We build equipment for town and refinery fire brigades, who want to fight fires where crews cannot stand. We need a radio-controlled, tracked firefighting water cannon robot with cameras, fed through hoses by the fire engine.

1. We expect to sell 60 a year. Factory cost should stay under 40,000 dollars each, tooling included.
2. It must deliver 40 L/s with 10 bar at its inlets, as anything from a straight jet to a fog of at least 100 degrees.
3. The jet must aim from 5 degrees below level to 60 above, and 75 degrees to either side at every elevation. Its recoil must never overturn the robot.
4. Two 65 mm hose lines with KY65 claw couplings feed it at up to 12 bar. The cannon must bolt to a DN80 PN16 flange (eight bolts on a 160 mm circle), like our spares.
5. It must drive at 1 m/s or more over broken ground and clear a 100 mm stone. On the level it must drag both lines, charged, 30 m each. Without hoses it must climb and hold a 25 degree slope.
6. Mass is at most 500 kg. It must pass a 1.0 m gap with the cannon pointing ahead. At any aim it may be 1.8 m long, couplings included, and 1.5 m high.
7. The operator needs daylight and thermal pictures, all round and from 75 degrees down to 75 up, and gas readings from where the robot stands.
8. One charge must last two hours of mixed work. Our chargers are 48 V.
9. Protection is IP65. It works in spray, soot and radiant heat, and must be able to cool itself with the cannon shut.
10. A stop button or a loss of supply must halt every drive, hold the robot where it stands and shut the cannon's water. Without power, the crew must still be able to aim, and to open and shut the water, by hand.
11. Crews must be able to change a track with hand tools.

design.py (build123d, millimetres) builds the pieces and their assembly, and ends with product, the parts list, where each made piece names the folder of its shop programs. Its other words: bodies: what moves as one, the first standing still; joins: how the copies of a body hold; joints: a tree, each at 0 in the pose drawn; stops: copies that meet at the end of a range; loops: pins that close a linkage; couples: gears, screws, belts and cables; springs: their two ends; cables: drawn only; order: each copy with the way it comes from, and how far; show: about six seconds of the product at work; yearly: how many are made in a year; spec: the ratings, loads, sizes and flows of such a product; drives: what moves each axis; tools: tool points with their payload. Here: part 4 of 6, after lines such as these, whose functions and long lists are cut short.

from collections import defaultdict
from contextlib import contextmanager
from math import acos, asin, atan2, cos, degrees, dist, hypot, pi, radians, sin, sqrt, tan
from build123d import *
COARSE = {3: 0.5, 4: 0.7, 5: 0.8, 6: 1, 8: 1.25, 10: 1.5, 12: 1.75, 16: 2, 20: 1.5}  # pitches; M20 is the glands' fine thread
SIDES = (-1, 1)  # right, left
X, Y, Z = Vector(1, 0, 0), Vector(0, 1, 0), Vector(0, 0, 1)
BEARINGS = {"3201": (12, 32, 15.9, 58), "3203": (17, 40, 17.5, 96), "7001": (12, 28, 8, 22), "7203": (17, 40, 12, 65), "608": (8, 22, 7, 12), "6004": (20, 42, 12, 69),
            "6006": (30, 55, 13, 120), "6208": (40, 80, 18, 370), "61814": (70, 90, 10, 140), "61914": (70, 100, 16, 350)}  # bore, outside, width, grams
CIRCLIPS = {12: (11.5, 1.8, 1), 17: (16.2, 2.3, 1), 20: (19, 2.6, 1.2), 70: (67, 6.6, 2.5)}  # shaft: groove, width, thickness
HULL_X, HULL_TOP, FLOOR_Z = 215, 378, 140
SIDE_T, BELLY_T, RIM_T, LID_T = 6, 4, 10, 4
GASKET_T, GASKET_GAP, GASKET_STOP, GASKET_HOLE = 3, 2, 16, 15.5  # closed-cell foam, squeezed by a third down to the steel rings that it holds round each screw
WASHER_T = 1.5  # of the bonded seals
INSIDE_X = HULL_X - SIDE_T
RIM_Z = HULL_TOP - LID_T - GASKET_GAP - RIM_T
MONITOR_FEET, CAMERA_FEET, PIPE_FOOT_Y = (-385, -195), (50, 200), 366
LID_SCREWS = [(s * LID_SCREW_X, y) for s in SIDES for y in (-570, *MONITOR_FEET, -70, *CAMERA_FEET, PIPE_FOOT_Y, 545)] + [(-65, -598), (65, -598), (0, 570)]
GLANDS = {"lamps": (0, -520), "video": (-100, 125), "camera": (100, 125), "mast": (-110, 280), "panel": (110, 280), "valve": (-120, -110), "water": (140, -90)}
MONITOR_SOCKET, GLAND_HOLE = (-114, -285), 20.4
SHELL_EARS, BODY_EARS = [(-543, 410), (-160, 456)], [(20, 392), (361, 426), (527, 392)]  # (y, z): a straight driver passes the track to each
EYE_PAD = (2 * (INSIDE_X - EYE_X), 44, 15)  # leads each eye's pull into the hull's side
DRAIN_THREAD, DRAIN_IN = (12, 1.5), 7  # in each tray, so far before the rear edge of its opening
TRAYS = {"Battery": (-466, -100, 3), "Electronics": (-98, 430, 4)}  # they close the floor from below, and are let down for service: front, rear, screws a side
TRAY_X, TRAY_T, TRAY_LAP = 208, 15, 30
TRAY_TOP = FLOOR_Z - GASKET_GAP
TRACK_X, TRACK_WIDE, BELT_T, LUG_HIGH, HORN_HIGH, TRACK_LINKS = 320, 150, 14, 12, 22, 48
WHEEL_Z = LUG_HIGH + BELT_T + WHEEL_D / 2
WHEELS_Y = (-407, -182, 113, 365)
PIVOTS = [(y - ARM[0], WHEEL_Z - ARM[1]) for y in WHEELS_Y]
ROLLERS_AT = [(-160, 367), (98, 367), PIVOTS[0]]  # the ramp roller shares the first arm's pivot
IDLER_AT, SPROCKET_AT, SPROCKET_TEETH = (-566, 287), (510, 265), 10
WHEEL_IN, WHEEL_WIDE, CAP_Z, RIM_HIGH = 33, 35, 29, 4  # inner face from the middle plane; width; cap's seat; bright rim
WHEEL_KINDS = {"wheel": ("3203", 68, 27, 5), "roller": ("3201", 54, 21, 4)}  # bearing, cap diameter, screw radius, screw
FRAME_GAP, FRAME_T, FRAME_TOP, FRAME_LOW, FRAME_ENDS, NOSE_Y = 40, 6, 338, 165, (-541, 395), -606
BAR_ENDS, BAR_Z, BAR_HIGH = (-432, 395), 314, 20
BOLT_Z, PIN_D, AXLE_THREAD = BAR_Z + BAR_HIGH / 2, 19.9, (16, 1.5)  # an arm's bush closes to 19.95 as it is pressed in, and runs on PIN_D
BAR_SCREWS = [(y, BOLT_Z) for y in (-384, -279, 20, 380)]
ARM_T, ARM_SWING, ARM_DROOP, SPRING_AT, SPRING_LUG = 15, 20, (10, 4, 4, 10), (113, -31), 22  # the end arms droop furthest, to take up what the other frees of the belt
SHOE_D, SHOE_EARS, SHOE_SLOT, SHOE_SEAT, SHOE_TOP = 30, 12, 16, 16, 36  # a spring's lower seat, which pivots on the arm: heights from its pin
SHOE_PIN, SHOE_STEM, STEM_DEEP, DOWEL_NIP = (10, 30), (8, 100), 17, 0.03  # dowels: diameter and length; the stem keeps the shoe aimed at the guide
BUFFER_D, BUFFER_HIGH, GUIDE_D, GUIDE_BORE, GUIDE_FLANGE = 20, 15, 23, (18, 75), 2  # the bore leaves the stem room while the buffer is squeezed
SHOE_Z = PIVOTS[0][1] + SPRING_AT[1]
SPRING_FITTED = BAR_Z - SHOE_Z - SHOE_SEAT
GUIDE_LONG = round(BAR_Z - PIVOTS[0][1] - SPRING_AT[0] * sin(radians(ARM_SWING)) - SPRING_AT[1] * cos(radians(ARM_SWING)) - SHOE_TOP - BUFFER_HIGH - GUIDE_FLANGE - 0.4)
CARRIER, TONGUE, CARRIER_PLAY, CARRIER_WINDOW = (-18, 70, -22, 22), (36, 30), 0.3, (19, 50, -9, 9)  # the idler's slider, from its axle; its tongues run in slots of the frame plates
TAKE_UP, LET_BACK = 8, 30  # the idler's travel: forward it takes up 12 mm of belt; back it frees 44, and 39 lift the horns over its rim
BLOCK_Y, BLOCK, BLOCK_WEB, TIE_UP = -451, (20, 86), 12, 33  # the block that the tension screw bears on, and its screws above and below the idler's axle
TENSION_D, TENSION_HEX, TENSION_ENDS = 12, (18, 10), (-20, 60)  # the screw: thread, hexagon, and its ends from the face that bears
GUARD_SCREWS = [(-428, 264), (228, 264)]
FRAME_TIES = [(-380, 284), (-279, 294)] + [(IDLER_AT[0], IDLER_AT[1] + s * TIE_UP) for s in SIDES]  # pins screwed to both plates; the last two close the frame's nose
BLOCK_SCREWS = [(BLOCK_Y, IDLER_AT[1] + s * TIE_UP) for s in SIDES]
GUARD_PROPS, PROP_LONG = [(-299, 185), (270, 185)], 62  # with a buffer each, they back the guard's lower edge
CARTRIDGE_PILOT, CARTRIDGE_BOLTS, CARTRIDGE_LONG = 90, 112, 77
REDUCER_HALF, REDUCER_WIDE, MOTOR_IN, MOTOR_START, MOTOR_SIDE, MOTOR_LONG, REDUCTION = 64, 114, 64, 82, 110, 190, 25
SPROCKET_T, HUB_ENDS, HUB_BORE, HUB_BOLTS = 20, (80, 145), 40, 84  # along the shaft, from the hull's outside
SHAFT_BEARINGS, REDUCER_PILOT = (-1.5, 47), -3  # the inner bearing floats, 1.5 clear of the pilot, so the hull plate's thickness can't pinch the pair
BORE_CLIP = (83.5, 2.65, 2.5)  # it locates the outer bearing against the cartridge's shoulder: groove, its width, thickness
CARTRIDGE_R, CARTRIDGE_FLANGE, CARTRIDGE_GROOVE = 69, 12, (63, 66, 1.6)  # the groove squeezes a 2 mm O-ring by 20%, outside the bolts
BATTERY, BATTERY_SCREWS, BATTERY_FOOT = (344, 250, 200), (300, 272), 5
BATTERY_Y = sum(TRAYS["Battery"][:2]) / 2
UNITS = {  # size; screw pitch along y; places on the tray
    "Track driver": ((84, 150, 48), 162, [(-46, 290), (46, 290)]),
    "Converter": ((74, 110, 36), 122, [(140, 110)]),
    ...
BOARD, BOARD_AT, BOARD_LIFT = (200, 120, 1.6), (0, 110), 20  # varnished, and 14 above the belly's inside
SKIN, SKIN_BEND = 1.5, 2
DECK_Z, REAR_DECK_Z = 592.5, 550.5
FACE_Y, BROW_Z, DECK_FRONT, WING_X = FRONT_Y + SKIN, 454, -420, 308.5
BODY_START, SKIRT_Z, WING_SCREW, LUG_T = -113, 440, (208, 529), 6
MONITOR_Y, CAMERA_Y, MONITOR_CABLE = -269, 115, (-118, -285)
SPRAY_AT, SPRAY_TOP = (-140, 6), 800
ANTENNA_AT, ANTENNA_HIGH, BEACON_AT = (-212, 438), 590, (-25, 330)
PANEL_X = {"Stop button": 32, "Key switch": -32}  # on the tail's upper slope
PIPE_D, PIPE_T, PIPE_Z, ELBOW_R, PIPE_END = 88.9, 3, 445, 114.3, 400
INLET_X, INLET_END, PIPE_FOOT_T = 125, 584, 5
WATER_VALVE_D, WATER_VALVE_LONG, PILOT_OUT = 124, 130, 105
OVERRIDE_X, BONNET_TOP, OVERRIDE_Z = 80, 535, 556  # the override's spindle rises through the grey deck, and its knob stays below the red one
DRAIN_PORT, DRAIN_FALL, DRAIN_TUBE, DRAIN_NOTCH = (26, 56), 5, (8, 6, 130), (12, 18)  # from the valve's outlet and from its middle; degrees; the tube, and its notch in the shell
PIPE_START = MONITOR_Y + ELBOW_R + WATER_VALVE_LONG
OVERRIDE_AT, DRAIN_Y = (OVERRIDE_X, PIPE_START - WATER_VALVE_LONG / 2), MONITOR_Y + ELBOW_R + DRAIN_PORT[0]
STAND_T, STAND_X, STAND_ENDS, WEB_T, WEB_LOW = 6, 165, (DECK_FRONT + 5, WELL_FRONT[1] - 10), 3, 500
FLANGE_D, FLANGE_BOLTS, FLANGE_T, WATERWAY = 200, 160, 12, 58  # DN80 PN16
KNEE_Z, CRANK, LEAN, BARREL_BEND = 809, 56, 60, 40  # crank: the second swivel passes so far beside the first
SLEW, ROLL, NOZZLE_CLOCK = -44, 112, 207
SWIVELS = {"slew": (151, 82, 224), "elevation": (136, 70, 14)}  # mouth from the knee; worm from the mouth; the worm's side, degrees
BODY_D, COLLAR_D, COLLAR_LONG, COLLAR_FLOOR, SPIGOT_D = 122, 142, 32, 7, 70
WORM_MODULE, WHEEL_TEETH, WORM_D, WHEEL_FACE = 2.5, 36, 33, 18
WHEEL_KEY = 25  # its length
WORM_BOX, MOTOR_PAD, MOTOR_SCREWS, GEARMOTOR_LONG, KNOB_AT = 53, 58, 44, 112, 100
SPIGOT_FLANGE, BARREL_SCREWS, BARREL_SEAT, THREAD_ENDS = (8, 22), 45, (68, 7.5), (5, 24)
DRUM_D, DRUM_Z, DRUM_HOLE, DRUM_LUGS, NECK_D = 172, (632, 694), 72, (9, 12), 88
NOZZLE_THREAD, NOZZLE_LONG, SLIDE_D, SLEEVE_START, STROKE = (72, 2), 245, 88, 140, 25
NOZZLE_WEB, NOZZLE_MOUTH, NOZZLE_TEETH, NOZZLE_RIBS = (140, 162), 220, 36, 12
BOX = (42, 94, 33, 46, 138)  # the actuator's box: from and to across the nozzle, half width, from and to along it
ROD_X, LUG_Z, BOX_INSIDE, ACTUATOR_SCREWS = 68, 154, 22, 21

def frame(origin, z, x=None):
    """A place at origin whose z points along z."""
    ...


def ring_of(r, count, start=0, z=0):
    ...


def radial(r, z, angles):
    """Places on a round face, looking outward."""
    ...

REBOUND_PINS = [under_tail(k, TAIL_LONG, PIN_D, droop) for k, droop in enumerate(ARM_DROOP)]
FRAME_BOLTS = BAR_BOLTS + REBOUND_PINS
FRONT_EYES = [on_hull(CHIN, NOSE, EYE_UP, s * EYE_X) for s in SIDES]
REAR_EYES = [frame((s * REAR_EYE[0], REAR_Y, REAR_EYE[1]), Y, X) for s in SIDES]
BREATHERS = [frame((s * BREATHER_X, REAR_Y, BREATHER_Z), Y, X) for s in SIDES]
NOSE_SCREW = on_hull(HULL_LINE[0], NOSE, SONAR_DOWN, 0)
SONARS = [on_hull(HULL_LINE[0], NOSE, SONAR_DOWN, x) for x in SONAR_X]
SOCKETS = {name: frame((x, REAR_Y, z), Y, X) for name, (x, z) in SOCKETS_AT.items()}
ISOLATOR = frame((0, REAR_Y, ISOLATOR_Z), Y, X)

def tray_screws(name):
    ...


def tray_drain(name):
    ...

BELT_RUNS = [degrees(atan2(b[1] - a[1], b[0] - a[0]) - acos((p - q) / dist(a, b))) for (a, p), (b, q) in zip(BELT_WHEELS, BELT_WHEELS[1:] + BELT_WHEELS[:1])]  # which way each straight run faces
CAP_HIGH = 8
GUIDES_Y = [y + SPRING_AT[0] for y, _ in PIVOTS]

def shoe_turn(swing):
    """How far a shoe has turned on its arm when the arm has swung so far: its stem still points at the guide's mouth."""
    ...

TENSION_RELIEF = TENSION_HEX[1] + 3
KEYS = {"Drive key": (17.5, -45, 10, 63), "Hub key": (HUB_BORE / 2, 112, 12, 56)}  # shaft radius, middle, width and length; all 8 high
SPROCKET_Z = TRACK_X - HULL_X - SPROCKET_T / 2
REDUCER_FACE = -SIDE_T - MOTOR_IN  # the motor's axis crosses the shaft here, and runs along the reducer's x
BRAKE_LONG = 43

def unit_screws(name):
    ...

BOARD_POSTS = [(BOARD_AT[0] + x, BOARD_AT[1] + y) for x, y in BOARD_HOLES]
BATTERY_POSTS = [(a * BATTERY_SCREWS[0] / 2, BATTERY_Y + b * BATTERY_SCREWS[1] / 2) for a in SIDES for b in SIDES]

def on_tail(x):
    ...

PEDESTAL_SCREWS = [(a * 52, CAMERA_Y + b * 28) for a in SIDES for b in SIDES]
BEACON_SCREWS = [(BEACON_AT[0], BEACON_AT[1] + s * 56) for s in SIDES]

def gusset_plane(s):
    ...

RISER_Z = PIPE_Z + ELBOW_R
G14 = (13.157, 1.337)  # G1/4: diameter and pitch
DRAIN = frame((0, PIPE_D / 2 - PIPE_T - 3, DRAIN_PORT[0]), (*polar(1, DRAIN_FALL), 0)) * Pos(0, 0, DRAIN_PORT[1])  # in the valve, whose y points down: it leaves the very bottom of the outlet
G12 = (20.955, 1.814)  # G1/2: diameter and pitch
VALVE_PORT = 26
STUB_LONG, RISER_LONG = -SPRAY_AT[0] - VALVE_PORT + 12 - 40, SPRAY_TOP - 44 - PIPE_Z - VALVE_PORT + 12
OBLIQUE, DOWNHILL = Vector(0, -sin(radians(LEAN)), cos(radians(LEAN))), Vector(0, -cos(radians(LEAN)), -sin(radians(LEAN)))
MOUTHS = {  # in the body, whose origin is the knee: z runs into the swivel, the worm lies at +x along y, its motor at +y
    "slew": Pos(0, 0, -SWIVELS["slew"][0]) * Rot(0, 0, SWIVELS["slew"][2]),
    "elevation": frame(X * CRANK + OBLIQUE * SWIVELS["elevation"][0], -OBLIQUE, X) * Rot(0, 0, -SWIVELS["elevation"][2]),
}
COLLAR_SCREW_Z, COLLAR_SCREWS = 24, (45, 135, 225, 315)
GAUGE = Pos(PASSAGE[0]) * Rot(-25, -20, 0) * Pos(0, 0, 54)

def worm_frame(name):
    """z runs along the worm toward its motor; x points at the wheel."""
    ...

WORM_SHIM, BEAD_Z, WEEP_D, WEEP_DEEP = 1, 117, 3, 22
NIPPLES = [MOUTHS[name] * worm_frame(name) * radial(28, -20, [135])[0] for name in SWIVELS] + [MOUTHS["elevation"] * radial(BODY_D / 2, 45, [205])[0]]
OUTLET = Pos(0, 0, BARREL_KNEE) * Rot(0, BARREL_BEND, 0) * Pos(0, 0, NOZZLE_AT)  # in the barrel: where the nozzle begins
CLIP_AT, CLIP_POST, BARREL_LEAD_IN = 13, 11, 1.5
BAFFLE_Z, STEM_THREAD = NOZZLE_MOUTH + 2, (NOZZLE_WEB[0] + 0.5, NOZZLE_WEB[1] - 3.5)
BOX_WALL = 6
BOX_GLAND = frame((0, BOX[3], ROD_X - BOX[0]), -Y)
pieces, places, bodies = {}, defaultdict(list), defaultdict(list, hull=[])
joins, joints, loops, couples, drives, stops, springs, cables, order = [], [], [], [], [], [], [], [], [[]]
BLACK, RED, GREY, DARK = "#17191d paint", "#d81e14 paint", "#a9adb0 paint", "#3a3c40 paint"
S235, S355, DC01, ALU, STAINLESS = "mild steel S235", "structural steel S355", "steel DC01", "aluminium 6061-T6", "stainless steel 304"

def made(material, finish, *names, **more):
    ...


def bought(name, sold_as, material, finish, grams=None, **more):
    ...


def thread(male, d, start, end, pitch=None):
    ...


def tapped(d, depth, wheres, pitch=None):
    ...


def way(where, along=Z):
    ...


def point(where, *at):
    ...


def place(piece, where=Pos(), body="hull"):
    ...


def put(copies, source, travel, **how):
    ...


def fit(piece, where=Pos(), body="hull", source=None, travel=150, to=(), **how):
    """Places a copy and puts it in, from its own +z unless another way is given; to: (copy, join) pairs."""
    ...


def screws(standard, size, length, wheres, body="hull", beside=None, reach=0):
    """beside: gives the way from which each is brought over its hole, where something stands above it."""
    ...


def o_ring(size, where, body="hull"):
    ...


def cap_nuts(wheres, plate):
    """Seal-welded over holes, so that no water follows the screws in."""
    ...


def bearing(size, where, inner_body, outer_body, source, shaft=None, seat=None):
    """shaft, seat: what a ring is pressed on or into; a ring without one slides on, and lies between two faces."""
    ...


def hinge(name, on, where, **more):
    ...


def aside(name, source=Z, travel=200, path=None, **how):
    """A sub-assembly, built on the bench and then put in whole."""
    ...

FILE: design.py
for size, (bore, outer, wide, grams) in BEARINGS.items():
    sold_as = f"BEARING {size}" if size in ("608", "6004") else f"sealed {'angular contact ' * (size[0] in '37')}ball bearing {size}-2RS, {bore} x {outer} x {wide}"
    steel, grade = ("stainless steel 420", ", stainless") if size in ("7001", "7203", "61814", "61914") else ("bearing steel", "")  # spray reaches these
    bought(f"Bearing {size} inner", sold_as + grade, steel, "ground steel", round(0.3 * grams))
    bought(f"Bearing {size} outer", sold_as + grade, steel, "ground steel", round(0.7 * grams))
for size, (groove, wide, thick) in CIRCLIPS.items():
    bought(f"Circlip {size}", f"shaft circlip DIN 471 {size} x {thick}, groove {groove}", "spring steel", "blackened spring steel", flexible=True)
bought("Cable gland", "cable gland M20 x 1.5 with O-ring and an insert for one to three cables, nickel-plated brass, IP68", "brass", "nickel", 38, threads=[thread(True, 20, (0, 0, 0), (0, 0, -8))])
bought("Small gland", "cable gland M10 x 1 with O-ring, cable 3 to 6 mm, nickel-plated brass, IP68", "brass", "nickel", 9, threads=[thread(True, 10, (0, 0, 0), (0, 0, -6), 1)])
bought("Gland nut", "gland lock nut M20 x 1.5", "brass", "nickel", 6, threads=[thread(False, 20, (0, 0, 0), (0, 0, 3.5))])
bought("Sealing washer M10", "bonded seal M10, 10.7 x 16 x 1.5, nitrile, 400 bar", "steel", "zinc steel", 1)
pieces["Cap nut"] = {"bought": "DIN1587 M8", "material": S235, "finish": BLACK}
pieces["Nut M12"] = {"bought": "ISO4032 M12", "finish": "stainless steel"}

# Hull: MAG-welded from inside, then painted
made(S235, BLACK, "Hull belly", "Hull side", "Hull rim", "Eye pad", "Hull lid")
made("foam", "black rubber", "Lid gasket", "Battery gasket", "Electronics gasket")  # closed-cell silicone
bought("Gasket stop", f"spacer ring 8.4 x {GASKET_STOP} x {GASKET_GAP}, stainless", STAINLESS, "stainless steel", 2)
bought("Towing eye", "forged towing eye with M12 shank, 30 mm ring, 340 kg along the shank and 240 kg to 45 degrees, stainless A2", "stainless steel 304", "stainless steel", 163, threads=[thread(True, 12, (0, 0, 0), (0, 0, -20.5))])
bought("Obstacle sensor", "ultrasonic sensor M12, 24 V, 2 m, IP67", "stainless steel 304", "#30343a plastic", 20, threads=[thread(True, 12, (0, 0, 0), (0, 0, -24), 1)])
pieces["Hull belly"]["threads"] = tapped(12, BELLY_T, SONARS, 1) + tapped(6, BELLY_T, [NOSE_SCREW])
bought("Breather", "battery vent M20 x 1.5 with O-ring: PTFE membrane, 16 L/min at 7 kPa, and relief valve, 600 L/min at 15 kPa; IP67", STAINLESS, "stainless steel", 30, threads=[thread(True, 20, (0, 0, 0), (0, 0, -10))])
bought("Hull drain", "enclosure drain plug M12 x 1.5 with O-ring and sintered filter, IP66", STAINLESS, "stainless steel", 14, threads=[thread(True, DRAIN_THREAD[0], (0, 0, 0), (0, 0, -12), DRAIN_THREAD[1])])
SOCKET_THREAD = [thread(True, 20, (0, 0, 0), (0, 0, -22))]
bought("Charging socket", "circular panel socket M20 with O-ring, 2 poles, 60 V 25 A, IP67, with cap", "brass", "nickel", 70, threads=SOCKET_THREAD)
bought("Release socket", "circular panel socket M20 with O-ring, 2 poles, 24 V 5 A, a diode to each brake, IP67, with cap", "brass", "nickel", 70, threads=SOCKET_THREAD)
bought("Isolator", "battery isolator switch 60 V 200 A, removable key, neck M22 x 1 with O-ring, IP67", "plastic", "black plastic", 260, threads=[thread(True, 22, (0, 0, -BELLY_T), (0, 0, 12), 1)])
bought("Monitor socket", "circular panel socket M20 with O-ring and keyed plug, 12 poles, 7.5 A, IP67", "brass", "nickel", 80, threads=SOCKET_THREAD)
with aside("belly"):
    belly = fit("Hull belly")
    cap_nuts([Pos(*at, FLOOR_Z + BELLY_T) for name in TRAYS for at in tray_screws(name)], belly)
    pads = [fit("Eye pad", eye * Pos(0, 0, -BELLY_T), source=way(eye, -Z), travel=30, to=[(belly, "weld")]) for eye in FRONT_EYES]
with aside("rim", X, 450):
    hull_rim = fit("Hull rim", Pos(0, 0, RIM_Z))
    cap_nuts([frame((*at, RIM_Z), -Z) for at in LID_SCREWS], hull_rim)
joins.append([hull_rim, belly, "weld"])
for k, s in enumerate(SIDES):
    plate = fit("Hull side", frame((s * (HULL_X - SIDE_T / 2) - SIDE_T / 2, 0, 0), X, Y), source=X * s, to=[(other, "weld") for other in (belly, hull_rim, pads[k])])
    seat = REAR_EYES[k] * Pos(0, 0, EYE_PAD[2])
    fit("Eye pad", seat, travel=30, to=[(belly, "weld"), (plate, "weld")])  # outside, as the reducer stands behind this wall
    for eye in (FRONT_EYES[k], seat):  # each collar bears on bare steel all over
        fit("Towing eye", eye, travel=40)
screws("ISO7380", 6, 8, [NOSE_SCREW])
for sonar in SONARS:
    fit("Obstacle sensor", sonar, travel=40)
for name, socket in [*SOCKETS.items(), *(("Breather", at) for at in BREATHERS)]:
    fit(name, socket, travel=40)
    fit("Gland nut", socket * frame((0, 0, -BELLY_T), -Z), path=[[0, -80, 0], [0, 0, 150]])
fit("Isolator", ISOLATOR, path=[[0, -80, 0], [0, 0, 220]])
fit("Switch nut", ISOLATOR, travel=30)

# Running gear
made(S355, BLACK, "Frame plate", "Front arm", "Swing arm")
made(ALU, "#1c1d20 anodised", "Spring shoe")
made("steel C45", "zinc steel", "Frame bar", "Frame spacer", "Road wheel", "Roller", "Idler", "Wheel cap", "Roller cap")  # also the ballast: aluminium would be 53 kg lighter
made("steel C45", "zinc steel", "Spring guide", threads=[thread(True, 10, (0, 0, 3), (0, 0, 16))])
made(S235, BLACK, "Guard post", "Guard prop")
pieces["Frame bar"]["threads"] = tapped(10, BAR_HIGH, [Pos(0, y, BAR_HIGH) for y in GUIDES_Y])
made("steel C45", "zinc steel", "Wheel axle", "Idler axle", "Tension block", "Frame pin", "Drive cartridge", "Sprocket hub")
made("steel C45", "zinc steel", "Roller axle", threads=[thread(True, AXLE_THREAD[0], (0, 0, s * (FRAME_GAP / 2 + FRAME_T - 2)), (0, 0, s * (WHEEL_IN + CAP_Z - BEARINGS["3201"][2])), AXLE_THREAD[1]) for s in SIDES])
made("steel C45", "zinc steel", "Idler carrier", threads=tapped(TENSION_D, CARRIER[1] - CARRIER_WINDOW[1], [frame((CARRIER[1], 0, 0), X)]))
made("stainless steel 303", "stainless steel", "Tension screw", threads=[thread(True, TENSION_D, (0, 0, z), (0, 0, end)) for z, end in zip((2 - BLOCK_WEB, TENSION_RELIEF), TENSION_ENDS)])
made("alloy steel 42CrMo4", "steel", "Drive shaft")
made("wear steel 450 HB", "zinc steel", "Sprocket")
made(S235, "zinc steel", "Hub washer")
made("stainless steel 303", "stainless steel", "Seal sleeve")
made("phosphor bronze", "bronze", "Arm bush", "Guide bush")
made("rubber NR", "black rubber", "Wheel tyre", "Roller tyre")
made("spring steel", BLACK, "Arm spring", "End spring")
made("aluminium 5052-H32", "#9ea7ae paint", "Left guard", "Right guard", "Guard rim")
bought("Track", f"endless rubber track belt 150 x 60 x {TRACK_LINKS}, steel cords and cores, flame-retardant, antistatic", "rubber", "#38342f rubber", 15000)
REDUCER = f"bevel-helical gearbox {REDUCTION}:1, 300 N m, hollow shaft 35"
bought("Reducer case", REDUCER, "cast aluminium", DARK, 5400, threads=tapped(10, 20, ring_of(CARTRIDGE_BOLTS / 2, 6, 30, -SIDE_T))
       + tapped(8, 16, [frame((MOTOR_START, 0, REDUCER_FACE), X, Y) * Pos(a * 46, b * 46) for a in SIDES for b in SIDES]))
bought("Reducer output", REDUCER, "steel", "steel", 1400)
bought("Reducer input", REDUCER, "steel", "steel", 380)
TRACK_MOTOR = "brushless servo motor 48 V 2 kW, 3000 rpm, 6.4 N m, 110 frame, Hall encoder, rear shaft"
bought("Track motor stator", TRACK_MOTOR, "steel", BLACK, 5600, threads=tapped(5, 12, [frame(p.position, -Z) for p in ring_of(45, 3, 90, -MOTOR_LONG)]))
bought("Track motor rotor", TRACK_MOTOR, "steel", "steel", 2200)
BRAKE = "spring-applied holding brake 12 N m, 24 V 25 W, bore 19, 103 x 43"  # both hold 6 kN, 2.5 times the pull of a 30 degree slope
bought("Brake magnet", BRAKE, "steel", "zinc steel", 1300)
bought("Brake disc", BRAKE, "steel", "steel", 200)
bought("Bore circlip", f"bore circlip DIN 472 80 x {BORE_CLIP[2]}, groove {BORE_CLIP[0]}", "spring steel", "blackened spring steel", flexible=True)
bought("Drive seal", "rotary shaft seal 50 x 62 x 7, type AS, nbr", "rubber", "black rubber", 18)
for name, (_, _, wide, long) in KEYS.items():
    bought(name, f"parallel key DIN6885 A {wide} x 8 x {long}, steel C45", "steel C45", "bright steel", round(0.06 * wide * long))
bought("Buffer", f"rubber buffer {BUFFER_D} x {BUFFER_HIGH}, stud M6 x 10, 70 Shore A", "rubber", "black rubber", 10, threads=[thread(True, 6, (0, 0, 0), (0, 0, -10))])
bought("Ring buffer", f"hollow buffer {BUFFER_D} x {SHOE_STEM[0]} x {BUFFER_HIGH}, polyurethane rubber, 90 Shore A", "rubber", "#b0412c rubber", 5)
bought("Shoe bush", f"PTFE-lined plain bush, bore {SHOE_PIN[0]}, outside {SHOE_PIN[0] + 2}, {ARM_T} long", "mild steel strip with sintered bronze and PTFE lining", "tin-plated steel", 3.9)
for name, (d, long) in (("Shoe pin", SHOE_PIN), ("Shoe stem", SHOE_STEM)):
    pieces[name] = {"bought": f"ISO2338 {d}x{long}", "finish": "stainless steel"}
pieces["Axle nut"] = {"bought": "ISO4035 M16x1.5", "finish": "zinc steel"}
pieces["Tension nut"] = {"bought": "ISO4035 M12", "finish": "zinc steel"}


def twin_wheels(name, piece, kind, middle, body):
    """The two wheels of one station, each with its bearing, circlip and cap."""
    size, _, r, screw = WHEEL_KINDS[kind]
    bore, _, wide, _ = BEARINGS[size]
    found = []
    for label, s in (("a", 1), ("b", -1)):
        at, turns = middle * Rot(90 - 90 * s, 0, 0) * Pos(0, 0, WHEEL_IN), f"{name} {label}"
        with aside(turns, way(at), 60):
            wheel = rim = fit(piece, at, turns)
            if piece != "Idler":
                rim = fit("Wheel tyre" if kind == "wheel" else "Roller tyre", at, turns, way(at, -Z), 50, [(wheel, "glue")])
            bearing(size, at * Pos(0, 0, CAP_Z - wide), body, turns, way(at), seat=wheel)
        fit(f"Circlip {bore}", at * Pos(0, 0, CAP_Z), body, in_place="opened")
        fit("Wheel cap" if kind == "wheel" else "Roller cap", at * Pos(0, 0, CAP_Z), turns, travel=30)
        screws("ISO7380", screw, 16, [at * p for p in ring_of(r, 4, 45, CAP_Z + CAP_HIGH)], turns)
        hinge(turns, body, middle)
        found.append((turns, rim))
    return found


MOTORS = {}
for s, side in zip(SIDES, ("right", "left")):
    out, drive, rotor = X * s, f"{side} track", f"{side} rotor"
    shaft_at = frame((s * HULL_X, *SPROCKET_AT), out, -Y)  # its x points forward
    turned = shaft_at * Rot(0, 0, s * (BELT_RUNS[-1] - 180))  # a tooth stands in the belt
    motor_at = MOTORS[side] = frame(point(shaft_at, MOTOR_START, 0, REDUCER_FACE), Y, -X)
    middle = lambda at, across=0: frame((s * TRACK_X + across, *at), X, Y)
    outside = lambda at, way_out: frame((s * TRACK_X + way_out * (FRAME_GAP / 2 + FRAME_T), *at), X * way_out)
    with aside(f"{side} frame", out, 250):
        inner_plate = fit("Frame plate", middle((0, 0), -s * (FRAME_GAP + FRAME_T) / 2 - FRAME_T / 2))
        with aside(f"{side} bar", out, 100):
            bar = fit("Frame bar", Pos(s * TRACK_X, 0, BAR_Z))
            buffer_seats = []
            for k, y in enumerate(GUIDES_Y):
                with aside(f"{side} guide {k + 1}", -Z, 30):
                    guide = fit("Spring guide", Pos(s * TRACK_X, y, BAR_Z))
                    buffer_seats.append(fit("Guide bush", Pos(s * TRACK_X, y, BAR_Z - GUIDE_LONG), source=-Z, travel=20, to=[(guide, "press")]))
            coils = [fit(piece, Pos(s * TRACK_X, y, BAR_Z - SPRING_FITTED), source=-Z, travel=120) for piece, y in zip(("End spring", "Arm spring", "Arm spring", "End spring"), GUIDES_Y)]
            arms = []
            for k, pivot in enumerate(PIVOTS):
                arm, shoe, shoe_at, pin_at = f"{side} arm {k + 1}", f"{side} shoe {k + 1}", Pos(s * TRACK_X, GUIDES_Y[k], SHOE_Z), middle((GUIDES_Y[k], SHOE_Z))
                with aside(arm, -Z, 130):
                    arms.append(fit("Swing arm" if k else "Front arm", middle(pivot), arm))
                    fit("Arm bush", middle(pivot), arm, travel=50, to=[(arms[-1], "press")])
                    fit("Wheel axle", middle((WHEELS_Y[k], WHEEL_Z)), arm, travel=100, to=[(arms[-1], "press")])
                    fit("Shoe bush", pin_at, arm, travel=30, to=[(arms[-1], "press")])
                    with aside(shoe, Z, 40):
                        clevis = fit("Spring shoe", shoe_at, shoe)
                        stem = fit("Shoe stem", shoe_at * Pos(0, 0, SHOE_TOP - STEM_DEEP), shoe, travel=20, to=[(clevis, "press")])
                        buffer = fit("Ring buffer", shoe_at * Pos(0, 0, SHOE_TOP), shoe, travel=100, to=[(stem, "press")])
                    fit("Shoe pin", pin_at * Pos(0, 0, -SHOE_PIN[1] / 2), shoe, travel=40, to=[(clevis, "press")])
                hinge(arm, "hull", middle(pivot), range=[-ARM_DROOP[k], ARM_SWING])
                hinge(shoe, arm, pin_at, range=[shoe_turn(ARM_SWING), shoe_turn(-ARM_DROOP[k])])
                loops.append({"between": [shoe, "hull"], "type": "slot", "at": [s * TRACK_X, GUIDES_Y[k], BAR_Z - GUIDE_LONG], "axis": list(X), "along": list(Z)})
                stops.append({"joint": arm, "at": ARM_SWING, "between": [buffer, buffer_seats[k]]})
                springs.append({"copy": coils[k], "from": [shoe, point(shoe_at, 0, 0, SHOE_SEAT)], "to": ["hull", [s * TRACK_X, GUIDES_Y[k], BAR_Z]]})
        put([place("Roller axle", middle(at)) for at in ROLLERS_AT], out, 120)
        pins = [place("Frame pin", middle(at)) for at in REBOUND_PINS + PIVOTS[1:] + FRAME_TIES]
        put(pins, out, 60)
        stops += [{"joint": f"{side} arm {k + 1}", "at": -droop, "between": [arms[k], pins[k]]} for k, droop in enumerate(ARM_DROOP)]
        # The idler is rigid, so the tight run of a reversing or braking track can't push it back. The screw is set to 1300 N in the belt: 100 N then press the run behind the idler in by 8 mm.
        # The sprung end arms take up what the pull frees: the slack run keeps 600 N at the rated 1570 N forward and 170 N in reverse, and at the peak it is 3 mm slack, against teeth of 13
        tensioner, adjuster, lock = f"{side} tensioner", f"{side} tension screw", f"{side} tension nut"
        screw_at = frame((s * TRACK_X, BLOCK_Y + BLOCK[0] / 2 - BLOCK_WEB, IDLER_AT[1]), -Y, Z)
        nut_at = screw_at * frame((0, 0, -BLOCK_WEB), -Z, X)
        with aside(tensioner, out, 100):
            with aside(f"{side} carrier"):
                carrier = fit("Idler carrier", middle(IDLER_AT), tensioner)
                fit("Idler axle", middle(IDLER_AT), tensioner, travel=110, to=[(carrier, "press")])
            tension_screw = fit("Tension screw", screw_at, adjuster, Y, 30)
            tension_block = fit("Tension block", middle((BLOCK_Y, IDLER_AT[1])), source=Y, travel=30)
            tension_nut = fit("Tension nut", nut_at, lock, travel=15)
        turns = 360 / COARSE[TENSION_D]
        joints.append({"name": tensioner, "type": "slide", "on": "hull", "moves": tensioner, "at": point(middle(IDLER_AT)), "axis": list(-Y), "range": [-LET_BACK, TAKE_UP]})
        hinge(adjuster, "hull", nut_at, range=[-LET_BACK * turns, TAKE_UP * turns], holds_by=[tension_nut, tension_block], after={lock: 180})
        joints.append({"name": lock, "type": "screw", "on": adjuster, "moves": lock, "at": point(nut_at), "axis": way(nut_at), "pitch": COARSE[TENSION_D], "range": [0, 180]})
        couples.append({"follows": tensioner, "drive": adjuster, "ratio": 1 / turns, "between": [carrier, tension_screw]})
        stops += [{"joint": tensioner, "at": at, "between": [carrier, inner_plate]} for at in (-LET_BACK, TAKE_UP)]
        with aside(f"{side} outer plate", out, 80):
            outer_plate = fit("Frame plate", middle((0, 0), s * (FRAME_GAP + FRAME_T) / 2 - FRAME_T / 2))
            for at in GUARD_SCREWS:
                fit("Guard post", outside(at, s), travel=20, to=[(outer_plate, "weld")])
            for at in GUARD_PROPS:
                fit("Guard prop", outside(at, s), travel=20, to=[(outer_plate, "weld")])
                fit("Buffer", outside(at, s) * Pos(0, 0, PROP_LONG), travel=20)
        screws("ISO4762", 10, 20, [outside(at, s) for at in FRAME_BOLTS] + [outside(at, w) for at in PIVOTS[1:] + BAR_SCREWS + FRAME_TIES + BLOCK_SCREWS for w in SIDES])
        for w in SIDES:
            put([place("Axle nut", outside(at, w)) for at in ROLLERS_AT], X * w, 50)
        rolling = []
        for k, y in enumerate(WHEELS_Y):
            rolling += twin_wheels(f"{side} wheel {k + 1}", "Road wheel", "wheel", middle((y, WHEEL_Z)), f"{side} arm {k + 1}")
        for k, at in enumerate(ROLLERS_AT):
            rolling += twin_wheels(f"{side} roller {k + 1}", "Roller", "roller", middle(at), "hull")
        rolling += twin_wheels(f"{side} idler", "Idler", "wheel", middle(IDLER_AT), tensioner)
        put([place("Frame spacer", frame((s * HULL_X, *at), out)) for at in FRAME_BOLTS], -out, 60)
    for at in FRAME_BOLTS:
        fit("Sealing washer M10", frame((s * INSIDE_X, *at), -out), path=[[-s * 80, 0, 0], [0, 0, 250]])
    screws("ISO4762", 10, 110, [frame((s * (INSIDE_X - WASHER_T), *at), -out) for at in FRAME_BOLTS], beside=lambda _: Z * 250, reach=150)
    with aside(f"{side} gearmotor", path=[[-s * 60, 0, 0], [0, -40, 0], [0, 0, 300]]):
        geared = [place("Reducer case", shaft_at), place("Reducer output", turned, drive), place("Reducer input", motor_at, rotor)]
        put(geared, Z, 100)
        motor = [place("Track motor stator", motor_at), place("Track motor rotor", motor_at, rotor)]
        put(motor, -Y, 60)
        screws("ISO4762", 8, 25, [motor_at * frame((a * 46, b * 46, -12), -Z) for a in SIDES for b in SIDES])
        brake_at = motor_at * frame((0, 0, -MOTOR_LONG), -Z, X)
        put([place("Brake magnet", brake_at * Rot(0, 0, 180)), place("Brake disc", brake_at, rotor)], -Y, 40)
        screws("ISO4762", 5, 50, [brake_at * p for p in ring_of(45, 3, 270, BRAKE_LONG)])
    with aside(f"{side} cartridge", out, 120):
        cartridge = fit("Drive cartridge", shaft_at)
        o_ring("126x2", shaft_at * Pos(0, 0, CARTRIDGE_GROOVE[2] / 2))
        located, _ = bearing("6208", shaft_at * Pos(0, 0, SHAFT_BEARINGS[1]), drive, "hull", -out)
        fit("Bore circlip", shaft_at * Pos(0, 0, SHAFT_BEARINGS[1] - BORE_CLIP[2]), in_place="opened")
        with aside(f"{side} shaft", -out, 170):  # pressed home while a sleeve backs the located bearing's inner ring
            shaft = fit("Drive shaft", turned, drive)
            bearing("6208", shaft_at * Pos(0, 0, SHAFT_BEARINGS[0]), drive, "hull", -out, shaft)
        joins.append([located, shaft, "press"])
        fit("Drive seal", shaft_at * Pos(0, 0, CARTRIDGE_LONG) * Rot(180, 0, 0), source=out, travel=70, to=[(cartridge, "press")])
        fit("Seal sleeve", shaft_at, drive, travel=100, to=[(shaft, "glue")])  # retaining compound, which also seals its bore
        for name, (r, z, _, _) in KEYS.items():
            fit(name, turned * frame((r - 5, 0, z), X, Z), drive, travel=20, to=[(shaft, "press")])
    flange_holes = [shaft_at * p for p in ring_of(CARTRIDGE_BOLTS / 2, 6, 30, CARTRIDGE_FLANGE)]
    put([place("Sealing washer M10", p) for p in flange_holes], out, 20)
    screws("ISO4762", 10, 35, [p * Pos(0, 0, WASHER_T) for p in flange_holes])
    fit("Sprocket hub", turned, drive, travel=70)
    sprocket = fit("Sprocket", turned * Pos(0, 0, SPROCKET_Z), drive, travel=70)
    screws("ISO4762", 10, 35, [turned * p for p in ring_of(HUB_BOLTS / 2, 5, 36, SPROCKET_Z + SPROCKET_T)], drive)
    fit("Hub washer", turned * Pos(0, 0, HUB_ENDS[1]), drive, travel=20)
    screws("ISO4017", 12, 25, [turned * Pos(0, 0, HUB_ENDS[1] + 6)], drive)
    # The endless track is lifted on from the side over the slackened idler, with rods in the service holes
    track = fit("Track", middle((0, 0)), in_place="wound")
    hinge(drive, "hull", middle(SPROCKET_AT))
    hinge(rotor, "hull", motor_at)
    couples.append({"follows": rotor, "drive": drive, "ratio": s * REDUCTION, "between": [geared[2], geared[1]], "unit": True})
    couples += [{"follows": name, "drive": drive, "between": [wheel, sprocket], "belt": track} for name, wheel in rolling]
    drives.append({"joint": drive, "by": motor, "rated": 150, "peak": 300, "speed": 720, "brake": True})  # 6.4 N m x 25 x 0.94: both pull 3.1 kN at 1.2 m/s

# Electrics, from below with the robot on trestles; then the lid
for name in TRAYS:
    made(ALU, "#1c1d20 anodised", f"{name} tray", threads=tapped(DRAIN_THREAD[0], TRAY_T, [Pos(*tray_drain(name), TRAY_T)], DRAIN_THREAD[1]))
made("FR4", "green", "Controller board")
bought("Battery", "lithium battery pack 48 V 60 Ah, 150 A peak, with protection board and thermistors, in a flameproof case of 8 mm steel with feet and keyed plugs", "steel", "#2b4d86 paint", 45000)
bought("Track driver", "brushless servo driver 48 V, 50 A, 100 A peak, CAN, brake output 24 V, safe torque off", "aluminium", "black anodised aluminium", 900)
bought("Converter", "DC-DC converter 48 V to 24 V 25 A, fused", "aluminium", "aluminium", 550)
bought("Radio", "data and video radio 24 V 8 W, Ethernet and CAN", "aluminium", DARK, 280)
bought("Contactor", "sealed DC contactor 48 V 200 A, coil 24 V, with precharge resistor", "plastic", "black plastic", 430)
bought("Fuse holder", "fuse holder with time-lag bolt-down fuse 80 V 125 A", "plastic", "black plastic", 120)
bought("Branch fuses", "two-way fuse block with blade fuses 58 V 10 A and 30 A", "plastic", "black plastic", 60)
bought("Inclinometer", "two-axis inclinometer 24 V 0.5 W, 45 degrees each way, gyro-compensated, CAN", "aluminium", "black anodised aluminium", 90)
bought("Board spacer", f"spacer sleeve 3.2 x 6 x {BOARD_LIFT}, nylon", "PA6", "white plastic", 0.2)


def gasket(piece, spots, z, source):
    """With its stops, in the gap above z."""
    fit(piece, Pos(0, 0, z - (GASKET_T - GASKET_GAP) / 2), source=source, travel=20)
    put([place("Gasket stop", Pos(*at, z)) for at in spots], source, 20)

with aside("electronics", -Z, 120):
    fit("Electronics tray", Pos(0, 0, TRAY_TOP - TRAY_T))
    gasket("Electronics gasket", tray_screws("Electronics"), TRAY_TOP, Z)
    for name, (_, _, spots) in UNITS.items():
        put([place(name, Pos(x, y, TRAY_TOP)) for x, y in spots], Z, 80)
        screws("ISO4762", 5, 10, [Pos(x, y, TRAY_TOP + 3) for x, y in unit_screws(name)])
    put([place("Board spacer", Pos(x, y, TRAY_TOP)) for x, y in BOARD_POSTS], Z, 20)
    fit("Controller board", Pos(*BOARD_AT, TRAY_TOP + BOARD_LIFT), travel=80)
    screws("ISO4762", 3, 30, [Pos(x, y, TRAY_TOP + BOARD_LIFT + BOARD[2]) for x, y in BOARD_POSTS])
with aside("battery", -Z, 220):
    fit("Battery tray", Pos(0, 0, TRAY_TOP - TRAY_T))
    gasket("Battery gasket", tray_screws("Battery"), TRAY_TOP, Z)
    fit("Battery", Pos(0, BATTERY_Y, TRAY_TOP), travel=30)
    screws("ISO4762", 6, 12, [Pos(*at, TRAY_TOP + BATTERY_FOOT) for at in BATTERY_POSTS])
screws("ISO7380", 8, 30, [frame((*at, TRAY_TOP - TRAY_T), -Z) for name in TRAYS for at in tray_screws(name)])
put([place("Hull drain", frame((*tray_drain(name), TRAY_TOP - TRAY_T), -Z)) for name in TRAYS], -Z, 20)
gasket("Lid gasket", LID_SCREWS, RIM_Z + RIM_T, Z)
with aside("lid", travel=60):
    fit("Hull lid", Pos(0, 0, HULL_TOP - LID_T))
    put([place("Cable gland", Pos(*at, HULL_TOP)) for at in GLANDS.values()], Z, 40)
    fit("Monitor socket", Pos(*MONITOR_SOCKET, HULL_TOP), travel=40)
    put([place("Gland nut", frame((*at, HULL_TOP - LID_T), -Z)) for at in (*GLANDS.values(), MONITOR_SOCKET)], -Z, 30)
screws("ISO4762", 8, 25, [Pos(x, y, HULL_TOP) for x, y in LID_SCREWS if y not in (*MONITOR_FEET, *CAMERA_FEET, PIPE_FOOT_Y)])

# Water way: TIG-welded and tested at 1.8 MPa
made(STAINLESS, "stainless steel", "Riser flange", "Main pipe", "Pipe foot")
made(STAINLESS, "stainless steel", "Spray stub", threads=[thread(True, G12[0], (0, 0, STUB_LONG - 14), (0, 0, STUB_LONG), G12[1])])
made(STAINLESS, BLACK, "Spray riser", threads=[thread(True, G12[0], (0, 0, z), (0, 0, z + 14), G12[1]) for z in (0, RISER_LONG - 14)])
made(S235, BLACK, "Monitor stand", "Stand web", "Camera stand")
bought("Pipe elbow", "butt-weld elbow 90 degrees, DN80, 88.9 x 3, R 114.3, EN 10253, stainless 304", STAINLESS, "stainless steel", 1150)
WATER_VALVE = ("in-line pressure-reducing valve DN80, three-piece with weld ends, 1.6 MPa in, 0 to 1.0 MPa out, proportional pilot 24 V 0.5 A, shuts in 3 s without current, "
               "quarter-turn hand override to 0.45 MPa with detents and extended spindle, G1/4 drain port in the outlet, with pressure transmitter, IP67, stainless 304")
bought("Water valve", WATER_VALVE, STAINLESS, "stainless steel", 4600, threads=tapped(G14[0], 12, [DRAIN], G14[1]))
bought("Override spindle", WATER_VALVE, STAINLESS, "stainless steel", 70)
bought("Drip valve", "automatic ball-drip drain G1/4 with O-ring, shuts above 0.5 bar, 16 bar, push-in outlet for 8 mm tube", "brass", "nickel", 60, threads=[thread(True, G14[0], (0, 0, 0), (0, 0, -10), G14[1])])
bought("Drain tube", "nylon tube {} x {}, {} long".format(*DRAIN_TUBE), "PA12", "black plastic", 3)
bought("Inlet breeching", "two-way collecting breeching with non-return flaps and a self-opening drain, 2 x 2.5 inch BSP to DN80 weld end, 1.6 MPa, stainless 304", STAINLESS, "stainless steel", 4200,
       threads=tapped(75.2, 22, [Pos(s * INLET_X, 0, INLET_END - PIPE_END) for s in SIDES], 2.309))
bought("Hose coupling", "fire hose coupling KY65 with 2.5 inch BSP male tail, 1.6 MPa", "aluminium", "#26282b paint", 950, threads=[thread(True, 75.2, (0, 0, 0), (0, 0, -20), 2.309)])
bought("Spray valve", "angle solenoid valve G1/2, 24 V 8 W, 16 bar, with strainer", "brass", "brass", 420, threads=tapped(G12[0], 13, [Pos(0, 0, VALVE_PORT), frame((VALVE_PORT, 0, 0), X)], G12[1]))
bought("Spray tip", "cooling spray nozzle G1/2, 3 mm, brass", "brass", "brass", 110, threads=[thread(False, G12[0], (0, 0, 0), (0, 0, 13), G12[1])])
with aside("pipework", travel=250):
    pipe_at = frame((0, PIPE_START, PIPE_Z), Y, X)
    pipe = fit("Main pipe", pipe_at)
    valve_at = pipe_at * Pos(0, 0, -WATER_VALVE_LONG)
    override_at = Pos(*OVERRIDE_AT, OVERRIDE_Z)
    valve, override = place("Water valve", valve_at), place("Override spindle", override_at, "override")
    put([valve, override], -Y, 30)
    joins.append([valve, pipe, "weld"])  # behind the spray branch, so that the robot is still cooled when it is shut
    drip = fit("Drip valve", valve_at * DRAIN, travel=20)
    elbow = fit("Pipe elbow", Pos(0, MONITOR_Y, RISER_Z), source=-Y, travel=30, to=[(valve, "weld")])
    fit("Riser flange", Pos(0, MONITOR_Y, RISER_Z), travel=30, to=[(elbow, "weld")])
    fit("Spray stub", frame((-40, SPRAY_AT[1], PIPE_Z), -X), travel=30, to=[(pipe, "weld")])
    fit("Pipe foot", source=-Z, travel=80, to=[(pipe, "weld")])
    fit("Inlet breeching", frame((0, PIPE_END, PIPE_Z), Y, X), travel=30, to=[(pipe, "weld")])
    fit("Spray valve", Pos(*SPRAY_AT, PIPE_Z), source=-X, travel=30)
    o_ring("76x2.5", Pos(0, MONITOR_Y, DECK_Z + 3.2))
fit("Drain tube", valve_at * DRAIN * Pos(0, 0, 30), travel=18, to=[(drip, "press")])
with aside("monitor stand", travel=250):
    monitor_stand = fit("Monitor stand")
    for s, y in zip(SIDES, (STAND_ENDS[0] + WEB_T, STAND_ENDS[1])):
        fit("Stand web", frame((0, y, 0), -Y, X), source=Y * s, travel=20, to=[(monitor_stand, "weld")])
    fit("Cable gland", Pos(*MONITOR_CABLE, DECK_Z), travel=20)
with aside("camera stand", travel=250):
    cap_nuts([frame((*at, REAR_DECK_Z - STAND_T), -Z) for at in PEDESTAL_SCREWS], fit("Camera stand"))
screws("ISO4762", 8, 30, [Pos(x, y, HULL_TOP + (PIPE_FOOT_T if y == PIPE_FOOT_Y else STAND_T)) for x, y in LID_SCREWS if y in (*MONITOR_FEET, *CAMERA_FEET, PIPE_FOOT_Y)])

# Rear body: its seams and the shell's are TIG-welded and dressed before painting
made(DC01, GREY, "Rear deck", "Left flank", "Right flank", "Flank gusset")
made(DC01, RED, "Shell top", "Left wing", "Right wing", "Shell face", "Lamp pod", "Shell cheek", "Left well", "Right well")
made(S235, RED, "Lamp ring")
made(S235, GREY, "Wing lug")
PANEL_THREAD = [thread(True, 22, (0, 0, 0), (0, 0, -16), 1)]
HEADLIGHT, BEACON = "LED headlight 24 V 21 W, 111 mm, IP67, with plug", "flameproof sounder beacon 24 V 5 W, with wire guard"
bought("Headlight body", HEADLIGHT, "aluminium", "chrome", 520)
bought("Headlight lens", HEADLIGHT, "glass", "clear", 160)
bought("Beacon body", BEACON, "aluminium", "#a4c2b0 paint", 1100, threads=tapped(6, 8, [Pos(0, s * 56, 8) for s in SIDES]) + tapped(64, 12, [Pos(0, 0, 82)], 2))
bought("Beacon dome", BEACON, "glass", "#b01818 plastic", 300, threads=[thread(True, 64, (0, 0, 0), (0, 0, -10), 2)])
bought("Beacon guard", BEACON, "steel", "#e4e4e0 paint", 90)
bought("Antenna", "whip antenna 433 MHz with loading coil, M12 stud", "stainless steel 304", "#55585c paint", 70, threads=[thread(True, 12, (0, 0, 0), (0, 0, -12))])
bought("Stop button", "sealed mushroom stop switch M22 x 1, latching, 2 NC, 60 V 5 A, IP67", "aluminium", "red plastic", 70, threads=PANEL_THREAD)
bought("Key switch", "sealed key switch M22 x 1, 60 V 10 A, IP67", "brass", "nickel", 110, threads=PANEL_THREAD)
bought("Switch nut", "panel nut M22 x 1", "brass", "nickel", 5, threads=[thread(False, 22, (0, 0, 0), (0, 0, 4), 1)])
with aside("rear body", travel=250):
    deck = fit("Rear deck")
    for s, piece in zip(SIDES, ("Right flank", "Left flank")):
        flank = fit(piece, source=X * s, travel=100, to=[(deck, "weld")])
        fit("Flank gusset", gusset_plane(s).location * Pos(0, 0, min(s, 0) * SKIN), source=X * s, travel=100, to=[(deck, "weld"), (flank, "weld")])
        fit("Wing lug", frame((s * (WING_X - LUG_T), *WING_SCREW), X * s, Y * s), travel=30, to=[(flank, "weld")])
    for piece, x in PANEL_X.items():
        fit(piece, on_tail(x), travel=50)
        fit("Switch nut", on_tail(x) * frame((0, 0, -SKIN), -Z), path=[way(on_tail(x), Z * -42), [0, -60, -60], [0, 0, -150]])
    beacon_at = Pos(*BEACON_AT, REAR_DECK_Z + SKIN)
    put([place("Beacon body", beacon_at), place("Beacon dome", beacon_at * Pos(0, 0, 82)), place("Beacon guard", beacon_at * Pos(0, 0, 82))], Z, 30)
    screws("ISO4762", 6, 10, [frame((*at, REAR_DECK_Z), -Z) for at in BEACON_SCREWS])
    fit("Antenna", Pos(*ANTENNA_AT, REAR_DECK_Z + SKIN), travel=30)
    fit("Nut M12", frame((*ANTENNA_AT, REAR_DECK_Z), -Z), travel=25)
screws("ISO7380", 6, 8, [frame((s * (HULL_X + SKIN), *at), X * s) for s in SIDES for at in BODY_EARS])
put([place("Hose coupling", frame((s * INLET_X, INLET_END, PIPE_Z), Y, Z)) for s in SIDES], Y, 150)
fit("Hand knob", override_at, "override", travel=60)  # the crew opens and shuts the water here, with the shell on
screws("ISO4026", 5, 6, [override_at * frame((10, 0, 14), X)], "override")
hinge("override", "hull", override_at, range=[0, 90], holds_by=[valve, override])
fit("Spray riser", Pos(*SPRAY_AT, PIPE_Z + VALVE_PORT - 12), travel=150)
fit("Spray tip", Pos(*SPRAY_AT, SPRAY_TOP - 56), travel=30)

# Monitor
BODY = Pos(0, MONITOR_Y, KNEE_Z) * Rot(0, 0, SLEW)
BARREL = BODY * frame(X * CRANK + OBLIQUE * (SWIVELS["elevation"][0] + SPIGOT_FLANGE[1]), OBLIQUE, DOWNHILL) * Rot(0, 0, ROLL)
NOZZLE = BARREL * OUTLET * Rot(0, 0, NOZZLE_CLOCK)
ANODISED = "#131417 anodised"
made("aluminium A356", RED, "Monitor body")
made("aluminium A356", RED, "Monitor barrel", threads=[thread(True, NOZZLE_THREAD[0], *(point(OUTLET, 0, 0, z) for z in THREAD_ENDS), NOZZLE_THREAD[1])])
made(STAINLESS, BLACK, "Base flange", "Slew spigot")
made(STAINLESS, RED, "Elevation spigot")
made(ALU, "#3a3c40 anodised", "Swivel collar")
made(ALU, "aluminium", "Slew spacer", "Elevation spacer")
made("phosphor bronze", "bronze", "Monitor wheel")
made("stainless steel 420", "stainless steel", "Monitor worm")
made("PA12", "#45464a plastic", "Drum half")
made(ALU, ANODISED, "Nozzle body", threads=[thread(False, NOZZLE_THREAD[0], (0, 0, 0), (0, 0, 21), NOZZLE_THREAD[1]), thread(False, 12, (0, 0, NOZZLE_WEB[0]), (0, 0, NOZZLE_WEB[1]))])
made(ALU, ANODISED, "Nozzle sleeve", threads=tapped(8, 10, [frame((54, 0, LUG_Z), X)]))
made(ALU, ANODISED, "Nozzle baffle", "Actuator cover")
made(ALU, ANODISED, "Actuator box", threads=tapped(10, 11, [BOX_GLAND], 1))
made("stainless steel 303", "stainless steel", "Baffle stem", threads=[thread(True, 12, *((0, 0, z) for z in STEM_THREAD))])
made("stainless steel 303", "stainless steel", "Sleeve lug", threads=[thread(True, 8, (0, 0, -9.7), (0, 0, -1.7))])
made("rubber EPDM", "black rubber", "Nozzle gasket")
GEARMOTOR, ACTUATOR = "brushless planetary gear motor 56 mm with driver, 24 V 5 A, 54 rpm, 14 N m, multi-turn absolute encoder, RS-485, IP67", f"electric linear actuator 24 V 1 A, 500 N, 6 mm/s, stroke {STROKE}, end switches and position potentiometer, IP66"
bought("Gearmotor case", GEARMOTOR, "aluminium", "#101114 paint", 950)
bought("Gearmotor shaft", GEARMOTOR, "steel", "steel", 70)
bought("Actuator case", ACTUATOR, "aluminium", "aluminium", 260, threads=tapped(4, 8, [Pos(0, s * ACTUATOR_SCREWS / 2) for s in SIDES]))
bought("Actuator rod", ACTUATOR, "stainless steel 304", "stainless steel", 60, threads=[thread(True, 6, *((0, 0, LUG_Z - BOX[4] + BOX_WALL + z) for z in (-8, 15)))])
bought("Box cap", "knurled screw cap 24 mm, M8 x 8, nylon", "PA6", "black plastic", 6, threads=[thread(True, 8, (0, 0, 0), (0, 0, -8))])
bought("Hand knob", "star knob 66 mm with shaft sleeve, bore 10, set screw M5", "bakelite", "black plastic", 73, threads=tapped(5, 6, [frame((11, 0, 14), X)]))
bought("Pressure gauge", "back-entry pressure gauge 40, 0 to 16 bar, M10 x 1, stainless case", "stainless steel 304", "chrome", 75, threads=[thread(True, 10, (0, 0, 0), (0, 0, -9), 1)])
bought("Wheel key", f"parallel key DIN6885 A 5 x 5 x {WHEEL_KEY}, steel C45", "steel C45", "bright steel", 4.7)
bought("Washer M16", "ISO7089 M16", "stainless steel 304", "stainless steel")
bought("Cord grip", "barbed cord grip for a 12 mm hole, cable 8 mm, nylon", "PA6", "black plastic", 1)
bought("Inline plug", "M12 cable connector pair, 5 poles, 4 A, IP67", "brass", "nickel", 40)
bought("Plug clip", "connector clip for 16 mm, with M4 stud, stainless", STAINLESS, "stainless steel", 6, threads=[thread(True, 4, (CLIP_POST, 0, 0), (CLIP_POST + 7, 0, 0))])
bought("Grease nipple", "grease nipple DIN 71412 A, M6 x 1, stainless", STAINLESS, "stainless steel", 3, threads=[thread(True, 6, (0, 0, 0), (0, 0, -5.5))])
bought("Worm shim", f"shim ring 33 x 39.8 x {WORM_SHIM}, picked in steps of 0.05 to preload the bearings, stainless", STAINLESS, "stainless steel", 3)
pieces["Lock nut M6"] = {"bought": "ISO7040 M6", "finish": "stainless steel"}
pieces["Tapping screw"] = {"bought": "TAPPING 4.2x19", "finish": "stainless steel"}


def spigot_stack(name, at, spigot, body):
    """Collar, main bearing, spacer, worm wheel, small bearing and circlip go over the spigot's end."""
    worm, inward = SWIVELS[name][1], way(at)
    fit("Swivel collar", BODY * MOUTHS[name], "slew", travel=150)
    bearing("61914", at, body, "slew", inward)
    fit(f"{name.capitalize()} spacer", at, body, travel=150)
    fit("Wheel key", at * frame((SPIGOT_D / 2 - 3, 0, worm), X, Z), body, travel=20, to=[(spigot, "press")])
    _, wheel = (fit("Monitor wheel", at * Pos(0, 0, worm) * Rot(turn, 0, 0), body, inward, 70) for turn in (180, 0))
    bearing("61814", at * Pos(0, 0, worm + 14), body, "slew", inward)
    fit("Circlip 70", at * Pos(0, 0, worm + 24), body, in_place="opened")
    o_ring("66x2.5", at * Pos(0, 0, worm + 34.7), body)
    return wheel


def worm_drive(name, at, casting, phase=0):
    turns, axis = f"{name} worm", at * worm_frame(name)
    turned = axis * Rot(0, 0, phase)
    screws("ISO4762", 6, 16, [at * p for p in radial(COLLAR_D / 2 - 5, COLLAR_SCREW_Z, COLLAR_SCREWS)], "slew")
    # The large bearing is pressed on at the bench. The worm is then screwed in past its wheel on a magnetic hex bit, and a plate drawn down on the pad's four threads pushes it home with both rings
    with aside(turns, way(axis), 160, lead=pi * WORM_MODULE, at=point(axis)):
        worm = fit("Monitor worm", turned, turns)
        bearing("7203", axis * Pos(0, 0, 38), turns, "slew", way(axis), worm, casting)
    joins.append([bodies[turns][0], worm, "press"])
    fit("Worm shim", axis * Pos(0, 0, 50), "slew", travel=20)  # the motor's pilot presses the outer ring alone
    motor = [place("Gearmotor case", axis * Pos(0, 0, WORM_BOX), "slew"), place("Gearmotor shaft", turned * Pos(0, 0, WORM_BOX), turns)]
    put(motor, way(axis), 30)
    screws("ISO4762", 5, 16, [axis * Pos(a * MOTOR_SCREWS / 2, b * MOTOR_SCREWS / 2, WORM_BOX + 7) for a in SIDES for b in SIDES], "slew", lambda _: way(axis, X * -10), GEARMOTOR_LONG + 20)
    knob = turned * frame((0, 0, 26 - KNOB_AT), -Z, X)
    fit("Hand knob", knob, turns, travel=55)
    screws("ISO4026", 5, 6, [knob * frame((10, 0, 14), X)], turns)
    # 14 N m x 36 x 0.32 gives 160 N m even from rest, at a friction of 0.15; the recoil asks up to 104 N m of the slew, its seal 10
    drives.append({"joint": name, "by": motor, "rated": 140, "peak": 165, "speed": 9})
    return worm, axis


slew_at, elevation_at = BODY * MOUTHS["slew"], BODY * MOUTHS["elevation"]
with aside("monitor base", travel=30):
    flange = fit("Base flange", Pos(0, MONITOR_Y, DECK_Z))
    neck = fit("Slew spigot", slew_at, travel=30, to=[(flange, "weld")])
flange_bolts = [Pos(0, MONITOR_Y, DECK_Z + FLANGE_T) * p for p in ring_of(FLANGE_BOLTS / 2, 8, 22.5)]
put([place("Washer M16", p) for p in flange_bolts], Z, 20)
screws("ISO4017", 16, 40, [p * Pos(0, 0, 3) for p in flange_bolts])
slew_wheel = spigot_stack("slew", slew_at, neck, "hull")
with aside("monitor body", travel=160):
    casting = fit("Monitor body", BODY, "slew")
    for name, at in (("slew", slew_at), ("elevation", elevation_at)):
        bearing("7001", at * worm_frame(name) * Pos(0, 0, -45), f"{name} worm", "slew", way(at * worm_frame(name)), seat=casting)
slew_worm, slew_axis = worm_drive("slew", slew_at, casting)
wheel_turn = (Vector(way(elevation_at, X)).get_signed_angle(Vector(way(BARREL, X)), Vector(way(elevation_at))) + 30) % 60 - 30  # brings the spigot's holes over the barrel's
spigot_at = elevation_at * Rot(0, 0, wheel_turn)
with aside("barrel", way(BARREL), 140):
    fit("Monitor barrel", BARREL, "elevation")
    with aside("elevation spigot", way(elevation_at), 30):
        spigot = fit("Elevation spigot", spigot_at, "elevation")
        o_ring("64x2.5", elevation_at * Pos(0, 0, -SPIGOT_FLANGE[1] - 3.3), "elevation")
    screws("ISO4762", 6, 16, [spigot_at * p for p in ring_of(BARREL_SCREWS, 6, 30, -SPIGOT_FLANGE[0] - 6.5)], "elevation")
    elevation_wheel = spigot_stack("elevation", spigot_at, spigot, "elevation")
elevation_worm, elevation_axis = worm_drive("elevation", elevation_at, casting, -WHEEL_TEETH * wheel_turn)
fit("Pressure gauge", BODY * GAUGE, "slew", travel=20)
for nipple in NIPPLES:  # both swivels are packed with calcium-sulphonate EP grease
    fit("Grease nipple", BODY * nipple, "slew", travel=20)
drum_at = [Pos(0, MONITOR_Y, DECK_Z) * Rot(0, 0, a) for a in (115, 295)]
halves = [fit("Drum half", at, source=way(at, Y), travel=100) for at in drum_at]
joins += [[half, neck, "clamp"] for half in halves]
fit("Cord grip", drum_at[0] * radial(DRUM_D / 2 - 2, DRUM_Z[0] - DECK_Z + 11, [DRUM_HOLE])[0], travel=10, to=[(halves[0], "press")])  # the other half's hole drains the drum
for at in drum_at:
    fit("Tapping screw", at * frame((-DRUM_D / 2 - 4, DRUM_LUGS[0], DRUM_Z[1] - DECK_Z - 7), Y), travel=25)
